**Background**
Dust can cost a solar plant a noticeable part of its yield, and in dry regions water for washing has to be trucked in. Owners of roofs and small ground plants want a solar panel cleaning robot: a battery-powered machine that one person carries to a row, sets on the glass and leaves to clean it dry. We plan to build 2,000 a year.

**Goals**
- Clean at least 25 m² an hour, for 4 hours on a charge.
- Work on panels tilted up to 45°, moving up, down and across the slope.
- Collect fine dust and hold at least 0.5 kg of it.
- Let the user change batteries and empty the dust without tools.
- Stop all travel and cleaning at one press of a button, even if the software hangs, without letting go of the panel. A loss of power must not drop it either.

**Constraints**
- Packed for carrying: at most 1.25 m long, 250 mm wide and 250 mm high.
- Mass with batteries: at most 7.5 kg. The carrying handle must take 120 N.
- The panels are flat glass in aluminium frames that stand up to 2 mm above the glass. The robot must pass over these edges while it cleans.
- Air up to 40 °C, panels up to 60 °C, strong sun and fine dust. It is used in dry weather only.
- Factory cost: at most €450, with tooling spread over three years.
- We are a maker of light outdoor equipment with our own assembly and test benches. Regional suppliers offer machining, casting, printing, sheet metal, rubber, plastics, extrusions, springs, wire forms, circuit boards and surface treatment. Motors, pumps and cells come from catalogues.

# The design

**What the slope asks**

I allow 6.6 kg for the robot and 0.6 kg for dust. On 45° the pull down the slope is 7.2 × 9.81 × sin 45° = 50 N. With the centre of mass about 70 mm above the glass, that tips the robot with 3.5 N m.

**Design decisions**

1. **Hold by vacuum, not by wheels.** Wheels or tracks need a friction coefficient of tan 45° = 1.0, which dusty glass won't give. A 108 mm silicone cup, 103 mm inside its lip, pulls 8,330 mm² × 0.06 N/mm² = 500 N at −60 kPa. Its pads bear out to a radius of 45 mm, so it resists about 550 N × 0.045 m = 25 N m of tipping.

2. **Turn the body round the cup, with two heads that slide.** Each head has 280 mm brushes and a 280 mm stroke. It sweeps from 138 to 418 mm radius, slides out, and sweeps from 418 to 698 mm. Fixed arms with that reach would make the robot 1.4 m long, over the limit. A single head is cheaper, but extended it weighs on the turn with 1.6 kg × 9.81 × sin 45° × 0.55 m = 6.1 N m, more than the 4.7 N m at which the drive is rated. Two heads balance.

3. **Drive the turn through a self-locking worm.** A 1.5 N m gearmotor with a 13-tooth pinion walks round a fixed 45-tooth wheel: 1.5 × 45/13 × 0.9 = 4.7 N m. One full bin against an empty one asks 0.3 × 9.81 × sin 45° × 0.58 = 1.2 N m. The rest is for brush drag. Two 6805 bearings, 20 mm apart, take the tipping as 3.5/0.02 = 175 N each. Their aluminium housing starts 0.03 mm tight on the steel rings and loses about 0.016 mm at 60 °C.

4. **Let the vacuum set the brush pressure.** The main cup's pads stand 2.7 mm above its lip, so the robot is drawn down and the brushes bite about 2.8 mm. This saves a sprung mounting for each roller, but cup and base must be stiff. An aluminium ring and a 3 mm aluminium gland back the pads, and the middle base is ribbed glass-filled nylon.

5. **Step on two small cups.** Each head lowers a 55 mm cup by 14 mm. Once both grip, the main cup lets go, the last 10 mm or so of the stroke raises the robot, and both slide motors carry the middle along. I count on 120 N a cup. On 45° the two resist (2 × 120 + 50) N × 0.023 m = 6.7 N m about the line through them. With the robot raised, I estimate that a step straight across the slope asks about 4.3 N m. That is too little margin, so the inertial sensor limits such steps.
   - The lift motor gives 35 mN m. Its M4 screw needs 0.42 mN m a newton, or 25 mN m at the rated 60 N. The nearer cup needs about 44 N.

6. **Slide on rods, drive by rack.** Acetal eyes run on 12 mm aluminium rods, which need no oil that would gather dust. A straight toothed belt under a pulley would engage on barely one soft tooth without extra idlers. An aluminium rack of module 1.5 under the rail needs none. The motor's 0.8 N m on a 9.75 mm pitch radius gives 82 N. It is rated at 36 N, against about 21 N for a full head on 45°, friction included.

7. **Brush in opposed pairs and suck from above.** The rollers of a pair turn against each other, so their drag largely cancels. One motor drives both through 20.4:1: 7 mN m × 20.4 × 0.7 = 0.1 N m at about 340 rpm. A 12,000 rpm fan over the brush tunnel blows fine dust into a bin with a pleated filter.

8. **Keep the hold separate from the motion.** Pumps, valves and logic have a supply rail of their own. The button clears a latch that opens the other rail, which feeds the travel and cleaning motors, without the controller. Unpowered valves keep the vacuum.
   - Two packs give 2 × 10.9 V × 3.5 Ah = 76 Wh.
   - One five-core lead to each head lies in a groove of the rail and loops round its end.

9. **Let the cost aim shape the parts.** The heads are identical and set half a turn apart, as are the rails, racks, yokes and battery hoods. One tool then makes both copies.

**How the pieces are made**

- **Covers, head bases, bridge, yokes, bins:** moulded ASA, which stands the sun. At 2,000 robots a year tools pay, and the walls are about 2 mm with draft.
- **Middle base, drive deck, turn wheel and gear cases:** moulded PA6-GF30. Bearing seats are bored afterwards where the fit matters.
- **Brush gears and slide eyes:** acetal, for dry or lightly greased running. The end blocks are acetal too.
- **Rails:** one extruded 6063 section holds the rack's ledge, the cable groove and the screw port.
- **Spindle, housing, spacers, stems:** turned 6061.
- **Motor brackets, gland, pad ring:** laser-cut 5052, with no tool to buy.
- **Bought:** motors, pumps, valves, bearings, seals, cells, brushes, filters, sensors.

**Assembly and service**

1. Build lifts, gear cases, fans and slide drives on the bench.
2. Screw them into each head base. Add pump, valves, side covers and nose deck, plug in the board, then close the cover and fit the slide eyes and the small cup.
3. Put the rollers in from below and close the end block. Its five screws are all that changing a roller needs. Then drop in the bin.
4. Fit bearings, spindle, wheel, drive deck, board and cup to the middle base, then the battery hoods and slide eyes.
5. Push the rods through the middle's eyes, slide the heads on, plug in their leads and close the middle cover.
6. Lower bridge, rails and racks over all, and screw the middle to the rails. Press the leads into their grooves and fit the yokes.
7. Add the batteries.

**Check against the brief**

- **Output, 25 m²/h: to be tested.** Two half turns (13 s), four slide moves (19 s) and two cup strokes (10 s) take 42 s for a 0.28 m step on a 1.4 m lane. That is 34 m²/h, before pumping time and lane overlap.
- **4 hours: to be tested.** 76 Wh / 19 W = 4.0 h, with no reserve for ageing cells. Larger packs or a lower draw have to be worked out.
- **45° tilt: missed in part.** It holds there against tipping by calculation. Not to slip as it turns, on pads about 40 mm out, it needs a friction coefficient of about (50 + 4.7/0.04)/550 = 0.3, which has to be tested on dusty glass. Steps straight across are allowed only up to 25°, where they ask about 2.8 N m. On steeper panels it changes lane by slanting steps within 30° of the fall line. The small cups must grow until a straight step on 45° has the margin that it now has at 25°; their size, and the room for it in the head bases, have to be worked out.
- **Dust, 0.5 kg: to be tested.** Each bin's share is 0.25 kg, and it must lie below the inlet's weir, which is 27 mm high. A filter 46 mm nearer the inlet would leave room for only 0.16 kg there. Where it stands, the room is 103.5 × 103.5 × 27 mm = 0.29 l, less 0.02 l for the inlet. That is 0.27 l, or 0.3 kg at 1.1 kg/l. The share then lies about 22.5 mm deep, and its surface may lean 5° toward the inlet before it spills. On 45°, dust that settles flatter than 40° may still run back, or heap against the filter and choke it. Fine dust may also trickle to the inlet between the weir and the rear wall, where a slit widens to 1.9 mm at the top so that the floor can swing open. The catch is untested too, and coarse grit is only swept along. If dust does run back, the inlet needs a flap and the slit a seal.
- **Tool-free batteries and bins: met,** by pinch latches and magnets.
- **Stop and power loss: missed in part.** The latch and the valves provide for both, but the hold lasts only as long as the cups stay tight. A safety line from a swivel on the bridge must catch the robot if they leak. It needs a locking reel that keeps it taut, out of the brushes, and that runs on a raised rope along the top of the row, so that the robot can't swing over the lower edge; its strength, and a path clear of the turning heads, have to be tested. The slide drives have no brake, so a stopped head may creep downhill. Each slide motor needs a spring brake that closes when its supply is cut, at some cost in money and mass. Its size has to be worked out, and so has the room behind the motor, where a board post and the gauge hose are in the way. A long press also vents the cups, so their release needs a control of its own.
- **Size: met.** 1,020 × 188 × 180 mm, and about 1.1 m long over the cable loops with the heads in, against 1,250 × 250 × 250 mm.
- **Mass: to be worked out.** The specified mass is 6.2 kg and my allowance 6.6 kg, against 7.5 kg, but the slide brakes, larger cups and line fittings have still to be added.
- **Handle, 120 N: to be tested.** It puts 30 N on each of the bridge's four screws.
- **2 mm frame edges: to be tested.** Apart from the brushes and the main cup, the raised small cups hang lowest, 3.7 mm above the glass. On a steep panel, tilt and sagging rods may take about 1.2 mm of that.
- **Heat: to be tested.** I estimate 130 °C for the turn motor's driver at its current limit in 45 °C air; it cuts out at 150 °C. With 60 °C under the covers it would reach 145 °C, so it needs more copper. The cells, commonly limited to 60 °C, hang over glass as hot; their temperature must be worked out.
- **Sun and dust: to be tested.** Seams are lapped or lightly sealed and the battery openings face down, so the robot isn't watertight.
- **€450: not costed.** Shared tools, catalogue motors and laser-cut plates serve it. Parts, assembly and tools, these spread over 6,000 robots, must be priced.

Two faults stay open. The rollers have no springs: on 45° I estimate that the uphill brush lifts 1.0 mm, which leaves 1.8 mm of bite before play and wear, whose share has to be worked out. The two swept rings only just meet, so worn brush ends may leave a streak; the heads must slide out a little less than 280 mm, to overlap them.

The model that follows doesn't yet have the larger small cups, the safety line, the slide brakes, the separate release, the driver's extra copper and the shorter slide-out that I call for above. It must not be released without them.

design.py (build123d, millimetres) builds the pieces and their assembly, and ends with product, the parts list, where each made piece names the folder of its shop programs. Its other words: bodies: what moves as one, the first standing still; joins: how the copies of a body hold; joints: a tree, each at 0 in the pose drawn; stops: copies that meet at the end of a range; couples: gears, screws, belts and cables; cables: drawn only; order: each copy with the way it comes from, and how far; show: about six seconds of the product at work; yearly: how many are made in a year; spec: the ratings, loads, sizes and flows of such a product; turn: leaves its place by turning; drives: what moves each axis; tools: tool points with their payload. Part 1 of 4:

FILE: design.py
"""Solar panel cleaning robot: a frame on one large suction cup, and two brush heads that slide in it."""

import math
from functools import cache

from build123d import *

# X runs along the rails. A head is drawn as the +X head, fully in: its rack is on the +Y side, its cable loop on the -Y side.

STROKE = 280
HEAD_NAMES, HEAD_OUT = ("far", "near"), (70, 205)  # the +X head, the -X head
LIFT_STROKE, CUP_RAISED = 14, 6.5

# Mouldings
WALL, DRAFT, RIB_DRAFT, SHUT_DRAFT = 2.0, 1.0, 0.5, 3.5  # the last where cavity and core shut on each other
INSIDE_R, ROOT_R = WALL / 2, 0.8  # inside corners between walls, and at the roots of ribs and bosses
BOSS_D, PILOT_D, CLEAR_D, SINK_D = 6.5, 2.3, 3.4, 6.3  # for ST2.9 screws and their heads

# Heights above the main cup's slack lip. The vacuum draws the robot 2.8 down on to the cup's pads, and the brushes as far into their fibres.
KEEL_Z, WING_Z, SEAM_Z, HOOD_Z, DECK_Z, SHOULDER_Z, APEX_Z = 10, 44, 53, 61, 70, 104, 126
FLOOR_Z = WING_Z + WALL

# Frame
HALF_LENGTH, HALF_WIDTH, HEIGHT = 510, 94, 180
RAIL_IN, RAIL_OUT, RAIL_Z0, RAIL_Z1, RAIL_WALL, RAIL_END = 63, 91, 74, 114, 1.6, 507
RAIL_BEVEL_Y, RAIL_BEVEL_Z, RAIL_LIP = 80, 105, 2.4
LEDGE_Y, LEDGE_Z, LEDGE_T = 71, 93, 3  # takes the rack and the middle module
PORT, PORT_D, PORT_HOLE_D = (67.3, 109.7), 2.3, 3  # screw port, and the close hole in the yoke that holds the rack at its height below the rod
ROD, ROD_D, ROD_TAP_DEPTH, ROD_CHAMFER, ROD_SPIGOT = (80, 99), 12, 13, 1, (7, 2.3)
LEAD, LEAD_D, LEAD_MOUTH, LEAD_WALL = (67.2, 101.4), 4.5, 4.2, 1.2  # the head's cable, pushed sideways into a groove in the rail
LEAD_SLANT = 38  # the lead leaves the middle cover at 45 degrees, on a line that crosses the Y axis here
GROMMET_HOLE_D = 6
SKIN, RIM_R, OPENING_Y, SKIRT_Z = 2.2, 2.8, 60, 86
BRIDGE_END, BRIDGE_LEAN, BRIDGE_ARCH_X, NOTCH_X, NOTCH_Z = 173, 11, 130, 108, 80
BRIDGE_ROWS = [(0, 124, 19, HEIGHT), (45, 124, 19, HEIGHT), (85, 124, 19, 177), (130, 121, 19, 157),
               (175, 117, 19, 127)]  # x, shoulder z, crown half width, crown z
BRIDGE_TUNNEL = [(0, 163), (92, 163), (130, 146), (180, 129)]  # x, height of the way through
HANDLE_Y, HANDLE_X, SILL_X, SILL_Z, HANDLE_Z = 19, 68, 86, 120, 163
BRIDGE_SCREW, LINER_SCREW_X, LINER_DEPTH = (112, 75.5), 45, 5.5
YOKE_START, YOKE_LEAN, YOKE_ARCH_X = 405, 11, 484
YOKE_LAND_X = 456.5  # where the wall round the opening ends beside the tunnel
YOKE_ROWS = [(403, 117, 22, 122), (440, 117, 22, 130), (475, 118, 24, 146), (497, 119, 25, 154), (512, 118.5, 25, 153)]
BUFFER_L = 10

# Slide drive: a rack under the rail, teeth down, and a pinion on the head. The teeth are deep enough for the rods to sag 0.7
SLIDE_MODULE, SLIDE_TEETH, SLIDE_SHIFT, SLIDE_BACKLASH = 1.5, 13, 0.25, 0.15
SLIDE_PINION_W, SLIDE_HUB, SLIDE_BORE = 8, (10, 5.5), (4.03, 3.53)  # on the gearmotor's 4 mm D-shaft
RACK_Y, RACK_W, RACK_H, RACK_X, RACK_SCREW_X, RACK_GAPS = 67, 8, 6, (132, 466), (138, 460), range(-2, 63)  # gaps count from the pinion's place at home
RACK_Z, RACK_PITCH = LEDGE_Z - RACK_H + SLIDE_MODULE, math.pi * SLIDE_MODULE  # its pitch line
SLIDE_X, SLIDE_Z = 158, RACK_Z - SLIDE_MODULE * (SLIDE_TEETH / 2 + SLIDE_SHIFT)
SLIDE_MOTOR_D, SLIDE_MOTOR_L, SLIDE_HOLES, SLIDE_BOSS_D = 25, 62, 17, 7
BRACKET_Y, BRACKET_T, BRACKET_R, BRACKET_W, BRACKET_Z, BRACKET_TOP, BRACKET_TOE = 55, 2, 2, 42, 58, 88, 75
BRACKET_SCREW_Y, BRACKET_CORNER, BRACKET_RIB = 69, 3, 28  # the rib runs this far each way from the motor
BRACKET_PILOT_D = SLIDE_BOSS_D + 0.02  # reamed for the boss of a 25GA gearmotor
BRACKET_SCREWS = [(SLIDE_X + side * 16, BRACKET_SCREW_Y) for side in (-1, 1)]
CLIP_X, MIDDLE_CLIP_X, CLIP_L, CLIP_WALL, CLIP_PLAY = (90, 210), -40.5, 14, 2.2, 0.2
CLIP_FOOT, CLIP_HOLES = (30, 10, 2.5), 20

# Head
HEAD_X, WING_Y, COVER_Y, COVER_END = 59, 90, 54, 245
HEAD_PLAN = [(HEAD_X, -WING_Y, 4), (360, -WING_Y, 120), (440, -67, 25), (484, 0, 24), (440, 67, 25), (360, WING_Y, 120), (HEAD_X, WING_Y, 4)]
KEEL_Y, KEEL_END, HOOD_X, HOOD_Y, HOOD_R = 62.5, 420.7, (132.5, 430.5), 59.7, 14
VALLEYS, VALLEY_Y, VALLEY_DEPTH = ((272, 436), (172, 128)), 20, 13  # from where each begins to where it is deepest
SIDE_Y, SIDE_END, BLOCK_X, BLOCK_Y, BLOCK_Z, NOSE_Z = 54.6, 343, 312, (62, 86.3), 82.5, 67
ENTRY, LEAD_NOTCH = (74, 75), (224, 34)  # where the cable enters the block, and the cover
WING_SCREWS = [(x, y) for x in (66, 228) for y in (68, 82)]
WING_RECESSES, RECESS_DEPTH = [(99, 123, 76, 85), (126, 206, 66, 71), (83, 88, -84, -67)], 0.6  # under the wings: x, x, y, y
NOSE_SCREWS, SINK_Z = [(352, 68), (352, 81), (441, 44)], 50
EAR_Y = 58.5  # a cover's screws are reached from above, between the cover and the rail
EAR_SCREWS = [(100, EAR_Y), (190, EAR_Y)]
LENS_X, LENS_L, LENS_W = 176, 46, 5
SONAR, SONAR_D = (460, 14), 14
BIN_X, BIN_CORNER, BIN_TIP, BIN_TIP_Y = 246, 424, 457, 20
FILTER_X, FILTER_T, SPOUT_R, SPOUT_GAP, SPOUT_FOAM = 359, 14, 3, 1.4, 2
GRILLE_Y, GRILLE_W, GRILLE_Z, VENT_Y, VENT_Z, VENT_D = (-12, -4, 4, 12), 6, (72, 87), (-10, 0, 10), 98, 4.5
GRIP_PLAN = [(249, -27, 4), (276, -27, 10), (292, 0, 14), (276, 27, 10), (249, 27, 4)]
POCKET_PLAN, POCKET_Z = [(264, -18, 5), (275, -18, 7), (286, 0, 9), (275, 18, 7), (264, 18, 5)], 106
FINGER_X, LIP_Z = 257, 115  # the bin's own pocket reaches back under the handle's lip
MAGNET_X, MAGNET_D, MAGNET_H = (258, 439), 6, 3
BIN_HOOKS = [(BIN_X, 20, 10)] + [(BIN_TIP, y, 4.4) for y in GRILLE_Y[1:3]]  # wall, y, width
BIN_BARB, WEIR_X, WEIR_Z, WEIR_LEAN, NAIL_NOTCH = 0.6, 266, 90, 2.2, (258, 14, 2)  # the notch: x, length, height

# Rollers
ROLLER_Y, ROLLER_D, BRUSH_X, BRUSH_ROWS, BRUSH_TWIST = 28.5, 56, (138, 418), 8, 180
ROLLER_Z, CORE_D, CORE_BORE, CORE_FLATS, HEX, HEX_L, JOURNAL_D = ROLLER_D / 2, 20, 17.4, 15.8, 6, 7, 7.97
SPIGOT_SLOT = (13, ROLLER_Z + 6)  # in the hood's end wall: width at its mouth, top
BLOCK_FACE, BLOCK_BACK, BLOCK_SCREW_X, BLOCK_SCREW_Y, TAB_SCREW = 421, 436, 429, (12, 44), (446, 0)
BLOCK_SWEEP_Y, BLOCK_SWEEP, BLOCK_SWEEP_R = 51, 30, 20  # the end block's back sweeps round to its ends: from where, degrees, radius

# Brush gearing, module 1, 20.4:1, greased with a PTFE grease for plastics. A two-start worm drives a helical wheel
WORM_STARTS, WHEEL_TEETH, PINION_TEETH, LARGE_TEETH, ROLLER_TEETH, BACKLASH = 2, 22, 14, 36, 26, 0.2
WORM_D, WORM_L, PIN_D, GEAR_X, GEAR_W, PINION_W, WHEEL_W = 7, 11.5, 4, 117.5, 6, 8, 5
GEAR_HUB_D, GEAR_RECESS = 8, 1.9  # of the large gears
HELIX = math.degrees(math.asin(WORM_STARTS / WORM_D))  # the worm's lead angle
WHEEL_D = WHEEL_TEETH / math.cos(math.radians(HELIX))
WORM_LEAD, WHEEL_LEAD = math.pi * WORM_D * math.tan(math.radians(HELIX)), math.pi * WHEEL_D / math.tan(math.radians(HELIX))
LARGE_Y = LARGE_TEETH / 2
LARGE_Z = ROLLER_Z + math.sqrt(((LARGE_TEETH + ROLLER_TEETH) / 2) ** 2 - (ROLLER_Y - LARGE_Y) ** 2)
PINION_WAY, PINION_REACH = 105, (LARGE_TEETH + PINION_TEETH) / 2
PINION = (-LARGE_Y + PINION_REACH * math.cos(math.radians(PINION_WAY)), LARGE_Z + PINION_REACH * math.sin(math.radians(PINION_WAY)))
WORM_X, WORM_Z = 128, PINION[1] + (WHEEL_D + WORM_D) / 2
WORM_BEARING, WORM_BEARING_Y = (3, 4.3, 7, 3), -35  # a 683 on the worm's free end takes its thrust
MOTOR_D, MOTOR_FLATS, MOTOR_L, MOTOR_FACE = 24.4, 18.4, 31, -11  # a flat-sided 280 can
CASE_X, CASE_BACK, CASE_BULGE, BULGE_Z, CASE_Y, CASE_TOP, LOBE_Y, LOBE_Z = 115, 126.5, 141, 66, 46, 111.5, 11, 27
CASE_SCREW, CASE_EAR_Z, LID_SCREWS = (121, 66), 54, [(0, 34), (-39, 66), (36, 86)]
GEAR_BEARING_X, CASE_WIRE = 124, (29, 100.5)
SOLE_END, SOLE_RIB_Y = HOOD_X[0] - WALL - 0.3, 8  # the case's feet reach to the hood's wall; a rib stands this far to each side of a roller's axis
GEAR_SEAT_D, END_SEAT_D = 18.95, 15.93  # bored for bearings 6800 and 688

# Fan
FAN_X, IMPELLER_D, INTAKE_D, SCROLL_Z, DUCT_Y, VANES = 207, 46, 28, 81, (-31, -10), 7
SCROLL_SCREWS, FAN_HOLES, IMPELLER_Z = [(184, -26), (183, 22), (228, 22)], 16, 74.5

# Small cup and its lift
CUP, CUP_D, CUP_HOLE_D, CUP_SCREW_R = (87, -22), 55, 48, 6
SMALL_CARRIER_D, SMALL_GLAND_D, SMALL_HUB_D, SMALL_WEB, SMALL_PAD_GAP = 34, 47, 18, 2, 0.5
RUBBER_SQUEEZE, FACE_SEAL_GAP, AIR_FILTER, FILTER_OPENING = 0.15, 1.15, (6, 2), 5.2  # all three cups; the gap is for O-rings of 1.5
STEM_SEAL_D, SPINDLE_SEAL_D = 17, 46
STEM_D, STEM_Z, STEM_TOP, STEM_TAP_DEPTH, BARB_Z, BARB_D = 19.9, 17, 68, 10, 39, 5
KEY_Z, KEY_D, KEY_L, KEY_DEPTH = 56, 4, 8, 5
NUT_D, NUT_L, LIFT_HOLE, AIR_D = 6, 8, (4.5, 22), 3
SLEEVE_Z, SLEEVE_TOP, SLEEVE_BORE, SLEEVE_DEPTH, SLEEVE_EARS, LIFT_HOLES = 19, 74.5, 20, 49, [(-17, 22), (19, -20), (-17, -22)], 9
LIFT_BEARING, LIFT_BEARING_Z, LIFT_SHOULDER_D, COLLAR_H = (4, 6.9, 13, 5), 72, 10.6, 2  # a 624 takes the screw's push and pull
CAP_TOP, CAP_SEAT_D, TURRET_D, CAP_SCREW_R, CAP_EAR = 83, 12.92, 19.2, 16, (12, 3)  # the ears' width and thickness
WELL_Z, WELL_HOLE_D = STEM_Z + 0.5, 21  # the roof of the cup's well
WIPER, WIPER_SEAT, SLEEVE_FOOT_D = (19.5, 25, 1.5), 1.3, 31  # a felt washer on the stem: bore, outside, thickness

# Air parts
HEAD_PUMP, MIDDLE_PUMP, PUMP_SEAT_D, PUMP_SEAT_H, PUMP_SLEEVE_H = (81, 36), (-35, -35.5), 27, 12, 22
HEAD_VALVES, MIDDLE_VALVES = [(104, 10, 0), (104, 38, 0)], [(8, -44, 90), (44, -34, 0)]  # x, y, turn
VALVE_EAR, VALVE_RISE = 13, 8

# Middle module
MIDDLE_X, MIDDLE_KEEL_Z = 57, 22
TOWER, MIDDLE_EAR, MIDDLE_SCREW = (49, RACK_Y), (-33, EAR_Y), (50, 82)
MIDDLE_RECESS = (-39.5, -34.5, 64, 78)  # beside the battery
KEEL_VENT_X, KEEL_VENT_Z, KEEL_VENT_D = (36, 43), 30, 3
NOTCH_AT, NOTCH_W, NOTCH_TOP = -5, 35, 105  # the cover's cable notch
NOTCH_SQUEEZE, CHEEK = 0.4, (2, 1.2)  # its seal is as tight as it can be without bowing; the cheeks' lap and thickness
STRIP, STRIP_Y, STRIP_LIP, PACK_WIRE_D, PACK_WIRE_X = (4, 2), 55.2, 1.4, 1.8, 2  # foam between hood and cover: height, thickness
BUTTON_X, BUTTON_D, BUTTON_Z, LAMP_X, LAMP_D = -33, 16, 123, 46, 4
PACK, PACK_L, PACK_W, PACK_Z, PACK_TOP, CELL = (7.5, 71.3), 60.6, 23.4, 12, 86, (18.6, 65.3)  # the largest 18650
LATCH_X, LATCH_W, LATCH_T, HOOK = 34.6, 10, (3.4, 2.4), 1.3  # thickness at root and hook
MAIN_CUP_D, MAIN_SCREW_R, CARRIER_D, CARRIER_Z, MAIN_SEAT, MAIN_WEB, GLAND_D, MAIN_PAD_GAP = 108, 19, 66, 3.6, 7, 2.5, 92, 2.7
PAD_RING_D, PAD_RING_T = (72.5, 87), 3
SPINDLE_D, SPINDLE_Z, FLANGE_D, FLANGE_T, SPINDLE_TOP, NOSE_D, NOSE_TOP = 25.01, 12.5, 50, 9, 54, 7.98, 71.5
LIP_SEAL, SEAL_Z = (8, 14, 4), 65  # a rotary shaft seal: shaft, seat, width
TURN_BEARINGS_Z, TURN_BEARING_W, NOSE_BEARING_Z, WHEEL_SCREW_R = (24, 44), 7, 59.5, 8.5
HOUSING_D, HOUSING_BORE, HOUSING_LIP_D, HOUSING_TOP, SPACER_D = 42, 36.97, 34, 52.5, 36.8  # for two 6805, still 0.01 tight at 65 C
INNER_SPACER_BORE, RING_SHOULDER_D, SPACER_COLLAR = 25.1, 28, (33.6, 3)
HOUSING_FLANGE_D, HOUSING_FLANGE_Z, HOUSING_SCREW_R = 60, (47, 50), 26.2
TURN_MODULE, TURN_TEETH, TURN_PINION_TEETH, TURN_Z, TURN_W = 1.5, 45, 13, 53, 8
TURN_PINION_W, PINION_HUB, PINION_BORE = TURN_W + 0.6, (14, 7), (6.03, 5.53)  # on the gearmotor's 6 mm D-shaft
TURN_AT = TURN_MODULE * (TURN_TEETH + TURN_PINION_TEETH) / 2 / math.sqrt(2)  # the pinion stands on the diagonal
TURN_HOLES = [(TURN_AT + x, TURN_AT + y) for x in (9, -24) for y in (-9, 9)]
PLATE_Z, PLATE_T, PLATE_POSTS, POST_Z, INDEX_R = 64, 2.5, [(-45, -3), (45, -3), (-40, 42), (-6, 45)], 55, 24

# Boards, on posts with their parts downward, so that all is plugged in before the covers go on
BOARD_Z, BOARD_T, SOCKET_Z, LEAD_SOCKET_Z = 108, 1.6, 104, 102
HEAD_BOARD, MAIN_BOARD = (193, 94, 58), (14, 76, 58)  # centre x, length, width
HEAD_POSTS, SCROLL_POST = [(151, -24), (175, 15), (235, 24)], (235, -24)
MAIN_POSTS = [(x, y) for x in (-19, 47) for y in (-24, 11)]
# Side-entry sockets along the boards' long edges: x, side
HEAD_SOCKETS = {"Pump": (159, 1), "Valve A": (166.5, 1), "Valve B": (174, 1), "Frame sensor": (183, 1), "Home": (192.5, 1), "Brush motor": (202, 1),
                "Fan": (222, 1),
                "Lift motor": (163, -1), "Slide motor": (178.5, -1), "Lead": (194, -1), "Edge 1": (213, -1), "Edge 2": (223, -1)}
MAIN_SOCKETS = {"Near head": (-5, 1), "Index": (7, 1), "Pack 1": (16.5, 1), "Turn motor": (36, 1),
                "Pump": (-9, -1), "Far head": (4.5, -1), "Pack 2": (16.5, -1), "Valve A": (31, -1), "Valve B": (39, -1)}
BUTTON_SOCKET_Y, HEAD_GAUGE, MAIN_GAUGE = -14, (155, -12), (44, -8)  # the gauges are pressure sensors with a barb


# ---------------------------------------------------------------- sketches and features

ACROSS = Plane.YZ  # sketches in (y, z), heights along x
LENGTHWISE = Plane(origin=(0, 0, 0), x_dir=(0, 0, 1), z_dir=(0, 1, 0))  # sketches in (z, x), heights along y
SIDES = (1, -1)


def lean(height, draft=DRAFT):
    return abs(height) * math.tan(math.radians(draft))


def polar(r, degrees):
    return r * math.cos(math.radians(degrees)), r * math.sin(math.radians(degrees))


def heading(a, b):
    return math.degrees(math.atan2(b[1] - a[1], b[0] - a[0]))


def rect(u0, u1, v0, v1, r=0):
    return [(u0, v0, r), (u1, v0, r), (u1, v1, r), (u0, v1, r)]


def centred(at, length, width, r=0):
    return rect(at[0] - length / 2, at[0] + length / 2, at[1] - width / 2, at[1] + width / 2, r)


def both(half):
    """A symmetric outline from its +u half, given from the bottom up."""
    return half + [(-c[0], *c[1:]) for c in reversed(half) if c[0]]


def paired(points):
    """Each point and its mirror image across the centre line."""
    return [(x, side * y) for x, y in points for side in SIDES]


def opposed(points):
    """Each point and its image half a turn about Z."""
    return [(side * x, side * y) for side in SIDES for x, y in points]


def outline(corners, inset=0.0):
    """A closed wire through corners (u, v) or (u, v, radius), moved inward by inset."""
    if sum(a[0] * b[1] - a[1] * b[0] for a, b in zip(corners, corners[1:] + corners[:1])) < 0:
        corners = corners[::-1]
    points, stops = [Vector(c[0], c[1]) for c in corners], []
    for k, corner in enumerate(corners):
        come, go = (points[k] - points[k - 1]).normalized(), (points[(k + 1) % len(points)] - points[k]).normalized()
        turn = math.atan2(come.cross(go).Z, come.dot(go))
        inward = Vector(-come.Y - go.Y, come.X + go.X).normalized()
        at = points[k] + inward * (inset / math.cos(turn / 2))
        if len(corner) < 3 or not corner[2]:
            stops.append([at])
            continue
        r = max(corner[2] - math.copysign(1, turn) * inset, 0.2)
        reach = r * abs(math.tan(turn / 2))
        stops.append([at - come * reach, at + inward * math.copysign(r / math.cos(turn / 2) - r, turn), at + go * reach])
    edges = []
    for stop, following in zip(stops, stops[1:] + stops[:1]):
        if len(stop) == 3:
            edges.append(Edge.make_three_point_arc(*stop))
        edges.append(Edge.make_line(stop[-1], following[0]))
    return Wire(edges)


def pad(corners, start, end, inset=0.0, draft=DRAFT, plane=Plane.XY):
    """An extrusion that has its outline at start and narrows by the draft toward end."""
    first = plane.offset(start) * outline(corners, inset)
    if not draft:
        return Solid.extrude(Face(first), plane.z_dir * (end - start))
    return Solid.make_loft([first, plane.offset(end) * outline(corners, inset + lean(end - start, draft))], ruled=True)


def post(at, d, start, end, draft=RIB_DRAFT, plane=Plane.XY):
    """A round boss or core pin: d across at start, narrowing by the draft toward end."""
    base = Plane(plane.from_local_coords((*at, start)), plane.x_dir, plane.z_dir * math.copysign(1, end - start))
    if not draft:
        return Solid.make_cylinder(d / 2, abs(end - start), base)
    return Solid.make_cone(d / 2, d / 2 - lean(end - start, draft), abs(end - start), base)


def bore(at, d, start, end, plane=Plane.XY):
    return post(at, d, start, end, 0, plane)


def pilot(at, start, end, plane=Plane.XY):
    """The cored hole for a tapping screw, with its lead-in."""
    way = math.copysign(1, end - start)
    return post(at, PILOT_D + 0.15, start, end, RIB_DRAFT, plane).fuse(post(at, PILOT_D + 0.8, start, start + way * 0.6, 35, plane))


def turned(profile, at=(0, 0)):
    """A solid of revolution about Z through at, from corners (r, z)."""
    return Pos(*at) * Solid.revolve(Plane.XZ * Face(outline(profile)), 360, Axis.Z)


def drilled(at, d, start, end, plane=Plane.XY):
    """A blind hole with the point of a 118 degree drill."""
    way = math.copysign(1, end - start)
    return plane * turned([(0, start), (d / 2, start), (d / 2, end), (0, end + way * 0.3 * d)], at)


def tapped(at, d, core, start, end, plane=Plane.XY, beyond=2.5):
    return bore(at, d, start, end, plane).fuse(drilled(at, core, start, end + math.copysign(beyond, end - start), plane))


def footed(at, d, floor, top, draft=RIB_DRAFT, plane=Plane.XY):
    """A boss that is d across at the floor, with a radius at its root."""
    rim, under = d / 2 + ROOT_R + 0.1, floor - math.copysign(0.3, top - floor)
    return plane * turned([(0, under), (rim, under), (rim, floor), (d / 2, floor, ROOT_R), (d / 2 - lean(top - floor, draft), top), (0, top)], at)


def bearing_seat(at, d, mouth, floor, stock, plane=Plane.XY):
    """A seat and its lead-in. With stock it is as moulded, before it is bored."""
    lead_in = post(at, d + 0.8, mouth, mouth + math.copysign(0.9, floor - mouth), 45, plane)
    return lead_in.fuse(post(at, d - 2 * stock, mouth, floor, RIB_DRAFT if stock else 0, plane))


def cut(*solids):
    add(list(solids), mode=Mode.SUBTRACT)


def keep(solid):
    add(solid, mode=Mode.INTERSECT)


def softened(solid, radius, top=True):
    """The solid with the edges round its top, or its bottom, rounded."""
    face = solid.faces().sort_by(Axis.Z)[-1 if top else 0]
    return solid.fillet(radius, face.edges())


def round_inside(builder, radius, where=lambda at: True):
    """Rounds the sharp inside corners of the part that is being built; where picks among them by their middles."""
    def hollow(edge, one, other):
        at = edge.position_at(0.5)
        a, b = one.normal_at(at), other.normal_at(at)
        return a.get_angle(b) > 35 and builder.part.is_inside(at + (a - b).normalized() * 0.05)

    beside = {}
    for face in builder.faces():
        for edge in face.edges():
            beside.setdefault(edge, []).append(face)
    fillet([edge for edge, faces in beside.items() if len(faces) == 2 and where(edge.position_at(0.5)) and hollow(edge, *faces)], radius)


def hexagon(flats):
    return [polar(flats / math.sqrt(3), 60 * k) for k in range(6)]


def flatted(d, flat, start, end):
    """A D-shaft along Z, flat across its flat."""
    return bore((0, 0), d, start, end) - pad(rect(flat - d / 2, d, -d, d), start, end, draft=0)


def gear_outline(teeth, module=1.0, backlash=BACKLASH, shift=0.0, helix=0.0):
    """Involute teeth of 20 degrees, the first on +X, each thinner by half the backlash. A helical gear's section is the one across its axis."""
    stretch = 1 / math.cos(math.radians(helix))
    pitch, slope = teeth * module * stretch / 2, math.tan(math.radians(20)) * stretch
    base, root, tip = pitch * math.cos(math.atan(slope)), pitch + (shift - 1.25) * module, pitch + (shift + 1) * module
    involute = lambda r: math.degrees(math.sqrt((r / base) ** 2 - 1) - math.acos(base / r))
    half = lambda r: 90 / teeth + math.degrees((shift * module * slope - backlash / 4) / pitch) + involute(pitch) - involute(max(r, base))
    foot, edges = max(root, base), []
    for k in range(teeth):
        at = lambda r, side, tooth=k: polar(r, 360 * tooth / teeth + side * half(r))
        for side in SIDES:
            edges.append(Edge.make_three_point_arc(at(foot, side), at(pitch, side), at(tip, side)))
            if foot > root:
                edges.append(Edge.make_line(at(root, side), at(foot, side)))
        edges += [Edge.make_line(at(tip, -1), at(tip, 1)), Edge.make_line(at(root, 1), at(root, -1, k + 1))]
    return Face(Wire(edges))


def steel_pinion(teeth, width, hub, shaft):
    """Its hub has a set screw over the flat of the motor's shaft."""
    with BuildPart() as pinion:
        extrude(teeth, width, dir=(0, 0, 1))
        add(bore((0, 0), hub[0], 0, -hub[1]))
        cut(flatted(*shaft, -hub[1], width), bore((0, -hub[1] / 2), 3, 0, hub[0], ACROSS))
    return pinion.part


def keyhole(at, mouth, start, end):
    """A grommet's hole along X, and the slit through which its cable is laid in from mouth."""
    slit = Pos(*at) * Rot(0, 0, heading(at, mouth)) * pad(rect(0, math.dist(at, mouth), -LEAD_D / 2, LEAD_D / 2), start, end, draft=0)
    return bore(at, GROMMET_HOLE_D, start, end, ACROSS).fuse(ACROSS * slit)


def meshed(teeth, turn, mate_teeth, way):
    """The angle at which a gear meshes that lies in the direction way from one standing at turn."""
    return way + 180 + 180 / mate_teeth + (way - turn) * teeth / mate_teeth


# ---------------------------------------------------------------- frame


def rail_section():
    """The lead's groove is walled off from the rod, and opens toward the robot's middle between two lips."""
    t, roof = RAIL_WALL, PORT[1] - 2.8
    low, high, back, floor = LEAD[1] - LEAD_MOUTH / 2, LEAD[1] + LEAD_MOUTH / 2, LEDGE_Y - LEAD_WALL, LEDGE_Z + LEDGE_T
    groove = [(RAIL_IN, high, 0.7), (RAIL_IN + t, high, 0.7), (RAIL_IN + t, roof, 0.5), (back, roof, 0.5), (back, floor, 0.5), (RAIL_IN + t, floor, 0.5),
              (RAIL_IN + t, low, 0.7), (RAIL_IN, low, 0.7)]
    with BuildSketch() as section:
        add(Face(outline([(RAIL_IN, LEDGE_Z, 1), (LEDGE_Y, LEDGE_Z, 0.5), (LEDGE_Y, RAIL_Z1 - t, 0.5), (RAIL_BEVEL_Y - 0.6, RAIL_Z1 - t, 2),
                          (RAIL_OUT - t, RAIL_BEVEL_Z - 0.8, 2), (RAIL_OUT - t, RAIL_Z0 + RAIL_LIP, 0.5), (RAIL_OUT - RAIL_LIP, RAIL_Z0 + t, 0.5),
                          (RAIL_OUT - RAIL_LIP, RAIL_Z0, 0.5),
                          (RAIL_OUT, RAIL_Z0, 1), (RAIL_OUT, RAIL_BEVEL_Z, 4), (RAIL_BEVEL_Y, RAIL_Z1, 4), (RAIL_IN, RAIL_Z1, 2.5), *groove])))
        with Locations(PORT):
            Circle(PORT_D / 2, mode=Mode.SUBTRACT)
            Rectangle(1.3, 4, align=(Align.CENTER, Align.MAX), mode=Mode.SUBTRACT)
    return section.face()


RAIL_TAPS = [*RACK_SCREW_X] + [side * TOWER[0] for side in SIDES]


def make_rail():
    with BuildPart() as rail:
        extrude(ACROSS.offset(-RAIL_END) * rail_section(), 2 * RAIL_END, dir=(1, 0, 0))
        cut(*[bore((x, RACK_Y), 3, LEDGE_Z, LEDGE_Z + LEDGE_T) for x in RAIL_TAPS])
        cut(*[bore((side * BRIDGE_SCREW[0], BRIDGE_SCREW[1]), CLEAR_D, RAIL_Z1, RAIL_Z1 - RAIL_WALL) for side in SIDES])
    return rail.part


ROD_SHOULDER = RAIL_END + 0.1
ROD_END, SPIGOT_R = ROD_SHOULDER + ROD_SPIGOT[1], ROD_SPIGOT[0] / 2 - 0.03
ROD_PROFILE = [(SPIGOT_R - 0.4, ROD_END), (SPIGOT_R, ROD_END - 0.4), (SPIGOT_R, ROD_SHOULDER), (ROD_D / 2 - ROD_CHAMFER, ROD_SHOULDER),
               (ROD_D / 2, ROD_SHOULDER - ROD_CHAMFER)]


def make_guide_rod():
    """A spigot at each end sits in the yoke's wall; the chamfer behind it leads the rod into the clips."""
    with BuildPart() as rod:
        add(ACROSS * turned([(0, ROD_END), *ROD_PROFILE, *[(r, -x) for r, x in ROD_PROFILE[::-1]], (0, -ROD_END)]))
        for side in SIDES:
            end = side * ROD_END
            cut(tapped((0, 0), 4, 3.3, end, end - side * ROD_TAP_DEPTH, ACROSS))
    return rod.part


def make_rack():
    """Of the rail's own metal, so the two grow alike in the sun. The ledge backs it over its whole length."""
    half = lambda z: RACK_PITCH / 4 + SLIDE_BACKLASH / 2 + (RACK_Z - z) * math.tan(math.radians(20))
    tip, root = LEDGE_Z - RACK_H, RACK_Z + 1.25 * SLIDE_MODULE
    gap = [(tip, SLIDE_X - half(tip)), (root, SLIDE_X - half(root)), (root, SLIDE_X + half(root)), (tip, SLIDE_X + half(tip))]
    with BuildPart() as rack:
        add(pad(rect(*RACK_X, RACK_Y - RACK_W / 2, RACK_Y + RACK_W / 2), tip, LEDGE_Z, draft=0))
        with Locations([(k * RACK_PITCH, 0) for k in RACK_GAPS]):
            cut(pad(gap, RACK_Y - RACK_W, RACK_Y + RACK_W, draft=0, plane=LENGTHWISE))
        cut(*[bore((x, RACK_Y), CLEAR_D, tip, LEDGE_Z) for x in RACK_SCREW_X])
    return rack.part


def make_slide_pinion():
    return steel_pinion(gear_outline(SLIDE_TEETH, SLIDE_MODULE, 2 * SLIDE_BACKLASH, SLIDE_SHIFT), SLIDE_PINION_W, SLIDE_HUB, SLIDE_BORE)


def arch(rows, inset):
    """The skin that bridge and yokes share: skirts outside the rails, a shoulder over each, and a crown between."""
    sections = []
    for x, shoulder, crown_y, crown_z in rows:
        half = [(HALF_WIDTH + lean(14, RIB_DRAFT), RAIL_Z0 - 14), (HALF_WIDTH - lean(33, RIB_DRAFT), RAIL_BEVEL_Z + 2, 6), (RAIL_BEVEL_Y + 1.5, shoulder, 8),
                (crown_y, crown_z, 14)]
        sections.append(ACROSS.offset(x) * outline(both(half), inset))
    return Solid.make_loft(sections)


def opening(mouth, corner, tip):
    """The plan of the opening that a head lies in, from its mouth to its rounded tip."""
    return [(mouth, -OPENING_Y), (corner, -OPENING_Y, 26), (tip, 0, 45), (corner, OPENING_Y, 26), (mouth, OPENING_Y)]


def opened(body, openings, above, radius=RIM_R):
    """The body with openings cut through it, their rims rounded above a height."""
    pierced = body.cut(*openings).solid()
    return pierced.fillet(radius, [edge for edge in new_edges(body, *openings, combined=pierced) if edge.position_at(0.5).Z > above])


def yoke_body(inset):
    end = RAIL_END + lean(RAIL_Z1 - RAIL_Z0, RIB_DRAFT) + (HALF_LENGTH - RAIL_END - 0.35) * (1 - inset / SKIN)
    start, low, high = YOKE_START - YOKE_LEAN / 4, RAIL_Z0 - 10, RAIL_Z0 + 90
    slope = lean(1, RIB_DRAFT)
    limits = pad([(low, start), (high, start + YOKE_LEAN * 2.5), (high, end - 90 * slope), (low, end + 10 * slope)], -100, 100, draft=0, plane=LENGTHWISE)
    return arch(YOKE_ROWS, inset) & limits


def yoke_opening(inset):
    return pad(opening(YOKE_START - 20, YOKE_ARCH_X - 22, YOKE_ARCH_X + 6), SKIRT_Z - 6, HEIGHT, -inset, -RIB_DRAFT)


def yoke_tunnel():
    skirt, wall, shoulder = RAIL_OUT - 1.8, OPENING_Y - 1, SHOULDER_Z + 3
    half = [(skirt + lean(SKIRT_Z - 50, SHUT_DRAFT), 50), (skirt, SKIRT_Z, 2), (wall, SKIRT_Z, 1), (wall - lean(shoulder - SKIRT_Z, SHUT_DRAFT), shoulder, 8),
            (0, APEX_Z + 4, 25)]
    return pad(both(half), YOKE_START - 30, HALF_LENGTH + 40, draft=0, plane=ACROSS)


def yoke_lands():
    """The opening's wall meets the tunnel on the slant. It ends square, before it thins to an edge."""
    return [pad(rect(YOKE_LAND_X, YOKE_LAND_X + 6, side * (OPENING_Y - 5), side * (OPENING_Y + 2)), SHOULDER_Z + 1, RAIL_Z0, draft=-RIB_DRAFT) for side in SIDES]


def yoke_holes(end):
    """For the rods' spigots, the rails' screws and the lead."""
    holes = [bore((side * y, z), d, RAIL_END - 1, end, ACROSS) for (y, z), d in ((ROD, ROD_SPIGOT[0]), (PORT, PORT_HOLE_D)) for side in SIDES]
    return holes + [keyhole((-LEAD[0], LEAD[1]), (3 - OPENING_Y, LEAD[1]), RAIL_END - 1, end)]


def make_yoke():
    with BuildPart() as yoke:
        add(opened(yoke_body(0), [yoke_opening(0)], RAIL_Z1 + 2))
        end = yoke.faces().filter_by(GeomType.PLANE).sort_by(Axis.X)[-1]
        fillet([edge for edge in end.edges() if edge.bounding_box().max.Z > RAIL_Z0], RIM_R - 1)
        cut(pad(rect(YOKE_START - 20, HALF_LENGTH + 5, -100, 100), 40, RAIL_Z0, draft=0))
        mouth = pad(rect(YOKE_START - 2, YOKE_START + 30, -100, 100), 50, HEIGHT, draft=0) & arch(YOKE_ROWS, SKIN)
        cut(yoke_body(SKIN).fuse(mouth) - yoke_opening(SKIN))
        round_inside(yoke, INSIDE_R)
        cut(yoke_tunnel(), *yoke_lands())
        cut(*yoke_holes(HALF_LENGTH + 1))
    return yoke.part


@cache
def bridge_skin(inset):
    return arch([(-row[0], *row[1:]) for row in BRIDGE_ROWS[:0:-1]] + BRIDGE_ROWS, inset)


def bridge_limits():
    """The bridge's side view: leaning ends, and the notch in its skirts."""
    half = [(NOTCH_X - 6, NOTCH_Z, 4), (NOTCH_X + 3, RAIL_Z0, 4), (BRIDGE_END, RAIL_Z0), (BRIDGE_END - 3 * BRIDGE_LEAN, RAIL_Z0 + 120)]
    return pad([(z, x, *r) for x, z, *r in both(half)], -2 * HALF_WIDTH, 2 * HALF_WIDTH, draft=0, plane=LENGTHWISE)


def bridge_openings(inset):
    """The two arches, and the window on each side of the handle, which runs out over a sill."""
    arches = [pad(opening(side * (BRIDGE_END + 20), side * (BRIDGE_ARCH_X + 26), side * (BRIDGE_ARCH_X - 7)), 98, HEIGHT + 5, -inset,
                  -RIB_DRAFT) for side in SIDES]
    flare = (SILL_X - HANDLE_X) / (OPENING_Y - HANDLE_Y)
    window = lambda side: both([(HANDLE_X, side * HANDLE_Y, 12), (HANDLE_X + flare * (110 - HANDLE_Y), side * 110)])
    step = lambda side: pad([(side * (OPENING_Y + inset), 90), (side * 130, 90), (side * 130, SILL_Z - inset),
                             (side * (OPENING_Y + inset + lean(28, RIB_DRAFT)), SILL_Z - inset, 3 - inset)], -150, 150, draft=0, plane=ACROSS)
    return arches + [pad(window(side), 98, HEIGHT + 5, -inset, -RIB_DRAFT) - step(side) for side in SIDES]


def bridge_tunnel():
    rows = [(-x, z) for x, z in BRIDGE_TUNNEL[:0:-1]] + BRIDGE_TUNNEL[1:]
    side, shoulder = OPENING_Y + 7, SHOULDER_Z + 3
    section = lambda z: both([(side + lean(shoulder - 50, SHUT_DRAFT), 50), (side, shoulder), (OPENING_Y - 2, shoulder), (HANDLE_Y + 4, z)])
    return Solid.make_loft([ACROSS.offset(x) * outline(section(z)) for x, z in rows], ruled=True)


BRIDGE_SCREWS = paired([(side * BRIDGE_SCREW[0], BRIDGE_SCREW[1]) for side in SIDES])
LINER_SCREWS = [(side * LINER_SCREW_X, 0) for side in SIDES]


def make_bridge():
    with BuildPart() as bridge:
        openings = bridge_openings(0)
        add(opened(opened(bridge_skin(0), openings[:2], RAIL_Z1 + 2), openings[2:], SILL_Z + 0.1))
        keep(bridge_limits())
        openings = bridge_openings(SKIN)
        room = opened(opened(bridge_skin(SKIN), openings[:2], RAIL_Z1, INSIDE_R), openings[2:], SILL_Z - SKIN + 0.1, INSIDE_R)
        under_sill = lambda at: abs(at.Z - SILL_Z + SKIN) < 0.01 and abs(at.X) < 1 and abs(at.Y) > RAIL_BEVEL_Y
        cut(room.fillet(ROOT_R, [edge for edge in room.edges() if under_sill(edge.position_at(0.5))]))
        cut(bridge_tunnel())
        bosses = [post(at, BOSS_D, RAIL_Z1, HEIGHT, -RIB_DRAFT) for at in BRIDGE_SCREWS] + [post(at, BOSS_D, HANDLE_Z, HEIGHT,
                -RIB_DRAFT) for at in LINER_SCREWS]
        add([boss & bridge_skin(SKIN / 2) for boss in bosses])
        round_inside(bridge, ROOT_R, lambda at: any(math.dist((at.X, at.Y), boss) < BOSS_D for boss in BRIDGE_SCREWS + LINER_SCREWS))
        cut(*[pilot(at, RAIL_Z1, RAIL_Z1 + 9.5) for at in BRIDGE_SCREWS], *[pilot(at, HANDLE_Z, HEIGHT - SKIN - 0.5) for at in LINER_SCREWS])
    return bridge.part


LINER_PLAN = rect(-HANDLE_X + 4, HANDLE_X - 4, -HANDLE_Y + 0.5, HANDLE_Y - 0.5, 7)


def make_handle_liner():
    """Closes the handle from below."""
    low = HANDLE_Z - LINER_DEPTH
    with BuildPart() as liner:
        add(softened(pad(LINER_PLAN, HANDLE_Z, low), 4.5, top=False))
        cut(softened(pad(LINER_PLAN, HANDLE_Z, low + WALL, WALL), 2.5, top=False))
        add([post(at, SINK_D + 3.4, low + 1, HANDLE_Z) for at in LINER_SCREWS])
        cut(*[post(at, SINK_D, low, HANDLE_Z - WALL) for at in LINER_SCREWS], *[bore(at, CLEAR_D, low, HANDLE_Z) for at in LINER_SCREWS])
    return liner.part


def clip_holes(start):
    return [bore((side * CLIP_HOLES / 2, 0), CLEAR_D, start, DECK_Z - ROD[1] + CLIP_FOOT[2] + 0.5) for side in SIDES]


def make_slide_clip():
    """A closed eye on a post, drawn about the rod's axis."""
    ring, deck = ROD_D + CLIP_PLAY, DECK_Z - ROD[1]
    length, width, thick = CLIP_FOOT
    with BuildPart() as clip:
        for side in SIDES:
            end = side * CLIP_L / 2
            add([post((0, 0), ring + 2 * CLIP_WALL, 0, end, plane=ACROSS), pad(rect(-1.5, 1.5, deck + 1, -ring / 2), 0, end, draft=RIB_DRAFT, plane=ACROSS)])
        add(pad(rect(-width / 2 + 0.5, width / 2 - 0.5, deck + 1, -ring / 2), -1.2, 1.2, draft=0, plane=ACROSS))
        add([pad(rect(-width / 2, width / 2, deck - 1, deck + thick + lean(CLIP_HOLES / 2, RIB_DRAFT)), 0, side * length / 2, draft=RIB_DRAFT,
                 plane=ACROSS) for side in SIDES])
        cut(pad(centred((0, 0), 2 * length, 2 * width), deck - 2, deck, draft=0), *clip_holes(deck))
        for side in SIDES:
            end = side * CLIP_L / 2
            cut(post((0, 0), ring, 0, end, -RIB_DRAFT, ACROSS), post((0, 0), ring, end - side * 0.6, end, -40, ACROSS))
    return clip.part


# ---------------------------------------------------------------- cleaning head: shells

GABLE = both([(COVER_Y + lean(20), HOOD_Z - 20), (COVER_Y - lean(SHOULDER_Z - HOOD_Z), SHOULDER_Z, 7), (0, APEX_Z, 25)])
BIN_PLAN = [(BIN_X - 30, -COVER_Y, 12), (BIN_CORNER, -COVER_Y, 16), (BIN_TIP, -BIN_TIP_Y, 10), (BIN_TIP, BIN_TIP_Y, 10), (BIN_CORNER, COVER_Y, 16),
            (BIN_X - 30, COVER_Y, 12)]
KEEL_PLAN = [(HEAD_X + 1.5, -KEEL_Y, 22), (BLOCK_BACK, -KEEL_Y), (BLOCK_BACK, KEEL_Y), (HEAD_X + 1.5, KEEL_Y, 22)]
TUB_END = HOOD_X[0] + lean(FLOOR_Z - KEEL_Z, RIB_DRAFT)  # its end wall is the hood's
TUB_PLAN = [KEEL_PLAN[0], (TUB_END, -KEEL_Y, WALL + 1.5), (TUB_END, KEEL_Y, WALL + 1.5), KEEL_PLAN[3]]
CLIP_SCREWS = paired([(x + side * CLIP_HOLES / 2, ROD[0]) for x in CLIP_X for side in SIDES])
LIFT_SCREWS = [(CUP[0] + x, CUP[1] + y) for x, y in SLEEVE_EARS]
SUNK_SCREWS = paired(WING_SCREWS + NOSE_SCREWS)
BLOCK_SCREWS = paired([(BLOCK_SCREW_X, y) for y in BLOCK_SCREW_Y])


def gable(x0, x1, inset=0.0, bottom=HOOD_Z):
    """The roofed body that the covers share."""
    return pad(GABLE, x0 - 5, x1 + 5, inset, 0, ACROSS) & pad(rect(x0, x1, -80, 80), bottom, HEIGHT,
                                                              inset + lean(bottom - HOOD_Z) * (1 if bottom > HOOD_Z else -1))


def tray(plan, inset=0.0):
    return softened(pad(plan, SEAM_Z, WING_Z + inset, inset), 3 - inset, top=False)


def hood(inset=0.0):
    """The tunnel over the rollers, with its valleys that rise to the fan; inset is measured from its outside."""
    section = both([(HOOD_Y + WALL + lean(10, RIB_DRAFT), KEEL_Z - 10), (HOOD_Y + WALL - lean(HOOD_Z - KEEL_Z, RIB_DRAFT), HOOD_Z, HOOD_R + WALL)])
    body = pad(section, 120, 440, inset, 0, ACROSS) & pad(rect(HOOD_X[0] - WALL, HOOD_X[1] + WALL, -80, 80), KEEL_Z, HOOD_Z + 5, inset, RIB_DRAFT)
    slope = VALLEY_Y / VALLEY_DEPTH
    for start, end in VALLEYS:
        vee = lambda x, depth: ACROSS.offset(x) * outline([(0, HOOD_Z - depth, 3 + WALL), ((depth + 8) * slope, HOOD_Z + 8),
                                                           (-(depth + 8) * slope, HOOD_Z + 8)], -inset)
        rate = (VALLEY_DEPTH - WALL) / (VALLEYS[0][1] - VALLEYS[0][0]) * (1 if end > start else 2)
        lead_in = math.copysign(0.3 / rate, end - start)
        body -= Solid.make_loft([vee(start - lead_in, 0.6), vee(end, 0.9 + rate * abs(end - start))], ruled=True)
    return body


def sill(x0, x1):
    """The raised end wall that a cover stands on."""
    return pad(rect(x0, x1, -COVER_Y, COVER_Y), SEAM_Z, HOOD_Z, draft=RIB_DRAFT)


def spigot_slots():
    """The rollers' hexagons come up through the hood's end wall. The mould shuts in these slots, so their edges lean."""
    width, top = SPIGOT_SLOT
    half = [(width / 2, KEEL_Z - 1), (width / 2 - lean(top - KEEL_Z + 1, SHUT_DRAFT), top, 4.5)]
    return [pad([(side * ROLLER_Y + y, *rest) for y, *rest in both(half)], HOOD_X[0] - 5, HOOD_X[0] + 2, draft=0, plane=ACROSS) for side in SIDES]


def valve_screw(valve):
    x, y, turn = valve
    return x + polar(VALVE_EAR, turn + 90)[0], y + polar(VALVE_EAR, turn + 90)[1]


def air_seats(pump, valves, floor):
    """A ring for the pump's rubber sleeve, and a boss and a rest for each valve. The rest is slit, so the valve's vent is open."""
    socket = softened(post(pump, PUMP_SEAT_D - 0.2, floor, floor + PUMP_SEAT_H, -RIB_DRAFT), ROOT_R, top=False)
    add(footed(pump, PUMP_SEAT_D + 3.4, floor, floor + PUMP_SEAT_H, DRAFT) - socket)
    add([footed(valve_screw(valve), BOSS_D, floor, floor + VALVE_RISE) for valve in valves])
    add([post(valve[:2], 9, floor, floor + VALVE_RISE) - post(valve[:2], 6.4, floor, floor + VALVE_RISE, -RIB_DRAFT) for valve in valves])
    cut(*[Pos(x, y) * Rot(0, 0, turn) * pad(centred((0, 0), 10, 3.5), floor, floor + VALVE_RISE, draft=-DRAFT) for x, y, turn in valves])
    cut(*[pilot(valve_screw(valve), floor + VALVE_RISE, floor - 0.3) for valve in valves])


def screw_bosses(points, floor, top):
    add([post(at, BOSS_D, top, floor, -RIB_DRAFT) for at in points])
    cut(*[pilot(at, top, floor - 0.6) for at in points])


def post_cores(points, bottom, grow=0.0):
    return [post(at, 3 + grow, BOARD_Z - 9.5 + grow, bottom, -RIB_DRAFT) for at in points]


def board_posts(points, bottom):
    """They stand on a wall whose underside is at bottom, and are cored from there."""
    top = BOARD_Z - BOARD_T
    add([post(at, BOSS_D - 0.7, top, bottom + 1, -RIB_DRAFT) for at in points])
    cut(*post_cores(points, bottom), *[post(at, 1.8, top, top - 6.2) for at in points])


def recesses(rectangles):
    """Shallow panels in a wing's underside."""
    return [pad(rect(*limits, 1.5), WING_Z, WING_Z + RECESS_DEPTH, draft=5) for limits in rectangles]


def sunk_holes(points):
    """Screws from below, their heads sunk in the wing."""
    add([footed(at, SINK_D + 2.8, FLOOR_Z, SINK_Z) for at in points])
    cut(*[post(at, SINK_D, WING_Z, SINK_Z - WALL) for at in points], *[bore(at, CLEAR_D, WING_Z, SINK_Z) for at in points])


def magnet_seat(x):
    return bore((x, 0), MAGNET_D + 0.05, HOOD_Z - MAGNET_H, HOOD_Z + MAGNET_H)


def rib(start, end, floor, top, thick=1.4):
    length, turn = math.dist(start, end), math.degrees(math.atan2(end[1] - start[1], end[0] - start[0]))
    return Pos(*start) * Rot(0, 0, turn) * pad(rect(0, length, -thick / 2, thick / 2), floor, top, draft=RIB_DRAFT)


def bracket_rib(y, root, edge):
    """Runs along the rack, and spreads its pull into the wall it stands on."""
    return rib((SLIDE_X - BRACKET_RIB, y), (SLIDE_X + BRACKET_RIB, y), root, edge)


def footed_rib(start, end, floor, top, thick):
    """A rib with a radius at its root, whose ends lie in bosses or walls."""
    rim = thick / 2 + ROOT_R + 0.1
    section = both([(rim, floor - 0.3), (rim, floor), (thick / 2, floor, ROOT_R), (thick / 2 - lean(top - floor, RIB_DRAFT), top)])
    return Pos(*start) * Rot(0, 0, heading(start, end)) * pad(section, 0, math.dist(start, end), draft=0, plane=ACROSS)

def cup_well(floor):
    """The small cup rises into a well that is shut above but for its stem. The well joins the lift's three bosses, and a rib ties each to the nearest wall."""
    add(post(CUP, CUP_HOLE_D + 3, floor, SLEEVE_Z))
    cut(softened(post(CUP, CUP_HOLE_D, floor, WELL_Z), ROOT_R), bore(CUP, WELL_HOLE_D, WELL_Z, SLEEVE_Z))
    add([rib((x, y), (HEAD_X + 2.7, y) if x < CUP[0] else (x, 1.2 - KEEL_Y), floor, SLEEVE_Z - 0.5) for x, y in LIFT_SCREWS])


def head_keel():
    """It runs into the wing with a radius, but for its inner end, which meets the wing's rounded edge."""
    body = softened(pad(KEEL_PLAN, WING_Z + 1, KEEL_Z, draft=RIB_DRAFT), 1.2, top=False)
    with BuildPart() as keel:
        add([body, pad(KEEL_PLAN, WING_Z, WING_Z + 1, -2 * INSIDE_R, 0)])
        round_inside(keel, INSIDE_R)
        cut(*[pad(rect(*end, -WING_Y, WING_Y), KEEL_Z, SEAM_Z, draft=0) - body for end in ((0, HEAD_X + 4), (BLOCK_SCREW_X, HALF_LENGTH))])
    return keel.part


def make_head_base():
    tub_floor = KEEL_Z + WALL
    with BuildPart() as base:
        add(tray(HEAD_PLAN))
        cut(tray(HEAD_PLAN, WALL))
        add([head_keel(), hood(), sill(HEAD_X, HEAD_X + WALL)])
        cut(softened(pad(TUB_PLAN, FLOOR_Z, tub_floor, WALL, RIB_DRAFT), INSIDE_R, top=False))
        cut(hood(WALL))
        cut(pad(rect(KEEL_END, 500, -80, 80), WING_Z, 0, draft=-RIB_DRAFT))
        round_inside(base, INSIDE_R, lambda at: min(abs(at.X - x) for x in HOOD_X) < 1 and at.Z > KEEL_Z + 1)  # the tunnel's ends
        round_inside(base, INSIDE_R, lambda at: abs(at.Z - FLOOR_Z) < 0.01 and at.X > HOOD_X[0])  # the hood's foot
        # The gear case's feet, the frame sensor and the small cup come through the floor.
        cut(*[pad(rect(CASE_X - WALL - 0.3, HOOD_X[0] - WALL, side * (LOBE_Y - 0.3), side * (CASE_Y + 0.3)), KEEL_Z, tub_floor + INSIDE_R, draft=-RIB_DRAFT)
              for side in SIDES])
        cut(*spigot_slots(), pad(centred((CASE_SCREW[0], 0), 11, 14, 1), KEEL_Z, tub_floor, draft=0), bore(CUP, CUP_HOLE_D, KEEL_Z, tub_floor))
        cut(post(CUP, CUP_HOLE_D + 1.6, KEEL_Z, KEEL_Z + 1, 45), *recesses(WING_RECESSES))
        cut(bore((FAN_X, 0), INTAKE_D, HOOD_Z - WALL, HOOD_Z), *[bore(at, CLEAR_D, HOOD_Z - WALL - 1, HOOD_Z) for at in SCROLL_SCREWS])
        screw_bosses(CLIP_SCREWS, FLOOR_Z, DECK_Z - WALL)
        add(bracket_rib(BRACKET_SCREW_Y, FLOOR_Z, BRACKET_Z - 0.5))
        screw_bosses(BRACKET_SCREWS, FLOOR_Z, BRACKET_Z)
        screw_bosses(paired([CASE_SCREW]), FLOOR_Z, CASE_EAR_Z)
        cup_well(tub_floor)
        screw_bosses(LIFT_SCREWS, tub_floor, SLEEVE_Z)
        air_seats(HEAD_PUMP, HEAD_VALVES, tub_floor)
        sunk_holes(SUNK_SCREWS)
        board_posts(HEAD_POSTS, HOOD_Z - WALL)
        add([post(at, BOSS_D, WING_Z, HOOD_Z, -RIB_DRAFT) & hood(WALL / 2) for at in BLOCK_SCREWS])
        add([post(TAB_SCREW, BOSS_D, FLOOR_Z, SEAM_Z + 1.5), *[footed(at, SONAR_D + 3.4, FLOOR_Z, SEAM_Z) for at in paired([SONAR])]])
        cut(*[pilot(at, WING_Z, SEAM_Z if abs(at[1]) < VALLEY_Y else HOOD_Z - 2 * WALL) for at in [*BLOCK_SCREWS, TAB_SCREW]])
        cut(*[post(at, SONAR_D + 0.1, WING_Z, SEAM_Z, -RIB_DRAFT) for at in paired([SONAR])])
        add([post((MAGNET_X[0], 0), 9.4, HOOD_Z - 1, HOOD_Z - 4.6), post((MAGNET_X[1], 0), 9.4, FLOOR_Z, HOOD_Z)])
        cut(*[magnet_seat(x) for x in MAGNET_X], post((MAGNET_X[1], 0), 4.8, HOOD_Z, FLOOR_Z))
    return base.part


def ear_plan(at, inner):
    side = math.copysign(1, at[1])
    return rect(at[0] - 5, at[0] + 5, side * inner, at[1] + side * 3.7, 0.8)


def ear(at):
    """A cover's lug, which lies on the deck beside it."""
    return pad(ear_plan(at, COVER_Y - 1.7), DECK_Z, DECK_Z + WALL) - bore(at, CLEAR_D, DECK_Z, DECK_Z + WALL)


def ear_windows(points):
    """The wall is open under each lug, where the core forms its underside."""
    return [pad(ear_plan(at, COVER_Y - 4), DECK_Z, HOOD_Z - 1, draft=-SHUT_DRAFT) for at in points]


def ear_bosses(points):
    add([post(at, BOSS_D, DECK_Z - 9.7, DECK_Z - 1, -RIB_DRAFT) for at in points])
    cut(*[pilot(at, DECK_Z, DECK_Z - 8.2) for at in points])


def notch(u, width, top, r, start, end, plane=ACROSS):
    """A slot in a wall, open at the bottom. The mould shuts along its sides, so they lean."""
    foot = width / 2 + lean(top - 40, SHUT_DRAFT)
    corners = [(u - foot, 40), (u + foot, 40), (u + width / 2, top, r), (u - width / 2, top, r)]
    return pad(corners if plane is ACROSS else [(z, x, *rest) for x, z, *rest in corners], start, end, draft=0, plane=plane)


def lens_slot(bottom):
    return pad(centred((LENS_X, 0), LENS_L, LENS_W, 2), APEX_Z - 1, bottom, draft=5)


def head_notches():
    """For the fan's outlet, the slide motor, and the wires from the cable side."""
    return [notch(sum(DUCT_Y) / 2, DUCT_Y[1] - DUCT_Y[0] + 2 * WALL + 0.6, SCROLL_Z + 0.3, 1, COVER_END - 5, COVER_END + 1),
            notch(SLIDE_X, SLIDE_MOTOR_D + 0.6, SLIDE_Z + SLIDE_MOTOR_D / 2 + 0.3, 12, COVER_Y - 5, COVER_Y + 1, LENGTHWISE),
            notch(*LEAD_NOTCH, DECK_Z - 1.5, 2, -COVER_Y - 1, -COVER_Y + 5, LENGTHWISE)]


def make_head_cover():
    with BuildPart() as cover:
        add(gable(HEAD_X, COVER_END))
        cut(gable(HEAD_X, COVER_END, WALL, HOOD_Z - 1))
        round_inside(cover, INSIDE_R)
        add([ear(at) for at in paired(EAR_SCREWS)])
        cut(*head_notches(), *ear_windows(paired(EAR_SCREWS)), lens_slot(APEX_Z - 6))
    return cover.part


def make_indicator_lens():
    with BuildPart() as lens:
        add(lens_slot(APEX_Z - 5.2))
        keep(gable(HEAD_X, COVER_END, -0.2))
    return lens.part


def wing_shell(x0, x1, side, inset=0.0):
    """A side cover's body: square toward the module, rounded along its outer edge."""
    body = softened(pad(rect(x0, x1, -WING_Y, WING_Y, 4), SEAM_Z, DECK_Z - inset, inset), 3.5 - inset)
    return body & pad(rect(x0 - 5, x1 + 5, side * (SIDE_Y - inset), side * 100), SEAM_Z, DECK_Z + 1, draft=RIB_DRAFT)


def guide_block(side, inset=0.0):
    return softened(pad(rect(BLOCK_X, SIDE_END - 0.5, side * BLOCK_Y[0], side * BLOCK_Y[1], 4), DECK_Z - 3.5 - inset, BLOCK_Z - inset, inset), 3 - inset)


def hood_notch(side):
    return notch(side * 50, 24.4, HOOD_Z + 0.5, 3, SIDE_END - 6, SIDE_END + 1)


def entry_hole(end):
    return keyhole((-ENTRY[0], ENTRY[1]), (-ENTRY[0], SEAM_Z), SIDE_END - 3.2, end)


def side_cover(side):
    screws = [(x, side * y) for x, y in WING_SCREWS]
    with BuildPart() as cover:
        add([wing_shell(HEAD_X, SIDE_END, side), guide_block(side)])
        cut(wing_shell(HEAD_X, SIDE_END, side, WALL), guide_block(side, WALL))
        cut(hood_notch(side))
        ear_bosses([(x, side * y) for x, y in EAR_SCREWS])
        add([post(at, BOSS_D, SINK_Z, DECK_Z - 1, -RIB_DRAFT) for at in screws])
        cut(*[pilot(at, SINK_Z, DECK_Z - WALL + 0.3) for at in screws], *[bore(at, CLEAR_D, DECK_Z - WALL, DECK_Z) for at in CLIP_SCREWS if at[1] * side > 0])
        if side > 0:
            cut(pad(centred((SLIDE_X, BRACKET_Y), BRACKET_W + 1, 2 * (BRACKET_TOE - BRACKET_Y), 5), DECK_Z - WALL, DECK_Z, draft=0))
            add(bracket_rib(BRACKET_TOE + 1.5, DECK_Z - WALL, DECK_Z - 10))
        else:
            cut(entry_hole(SIDE_END))
    return cover.part


def make_belt_side_cover():
    """On the side of the slide's drive."""
    return side_cover(1)


def make_cable_side_cover():
    return side_cover(-1)


def nose_shell(inset=0.0):
    plan = [(SIDE_END - 60, -WING_Y, 12), *HEAD_PLAN[1:-1], (SIDE_END - 60, WING_Y, 12)]
    body = pad(plan, SEAM_Z, NOSE_Z - inset, inset)
    return body.chamfer(6.5 - 0.6 * inset, None, body.faces().sort_by(Axis.Z)[-1].edges())


def make_nose_deck():
    room = nose_shell(WALL / 2).fuse(pad(rect(0, 500, -90, 90), 40, SEAM_Z, draft=0))
    with BuildPart() as deck:
        add(nose_shell())
        cut(nose_shell(WALL))
        round_inside(deck, 2 * INSIDE_R)
        add([post(at, BOSS_D - 0.5, SINK_Z, NOSE_Z, -RIB_DRAFT) & room for at in paired(NOSE_SCREWS)])
        cut(*[pilot(at, SINK_Z, NOSE_Z - WALL - 0.3) for at in paired(NOSE_SCREWS)])
        cut(pad(rect(200, SIDE_END + 0.3, -100, 100), 40, DECK_Z, draft=0), pad(BIN_PLAN, HOOD_Z, DECK_Z, -0.5, 0))
        cut(pad(BIN_PLAN, NOSE_Z - 1.5, NOSE_Z + 0.5, -0.5, -45))  # leads the bin in
    return deck.part


BIN_Z = HOOD_Z + WALL
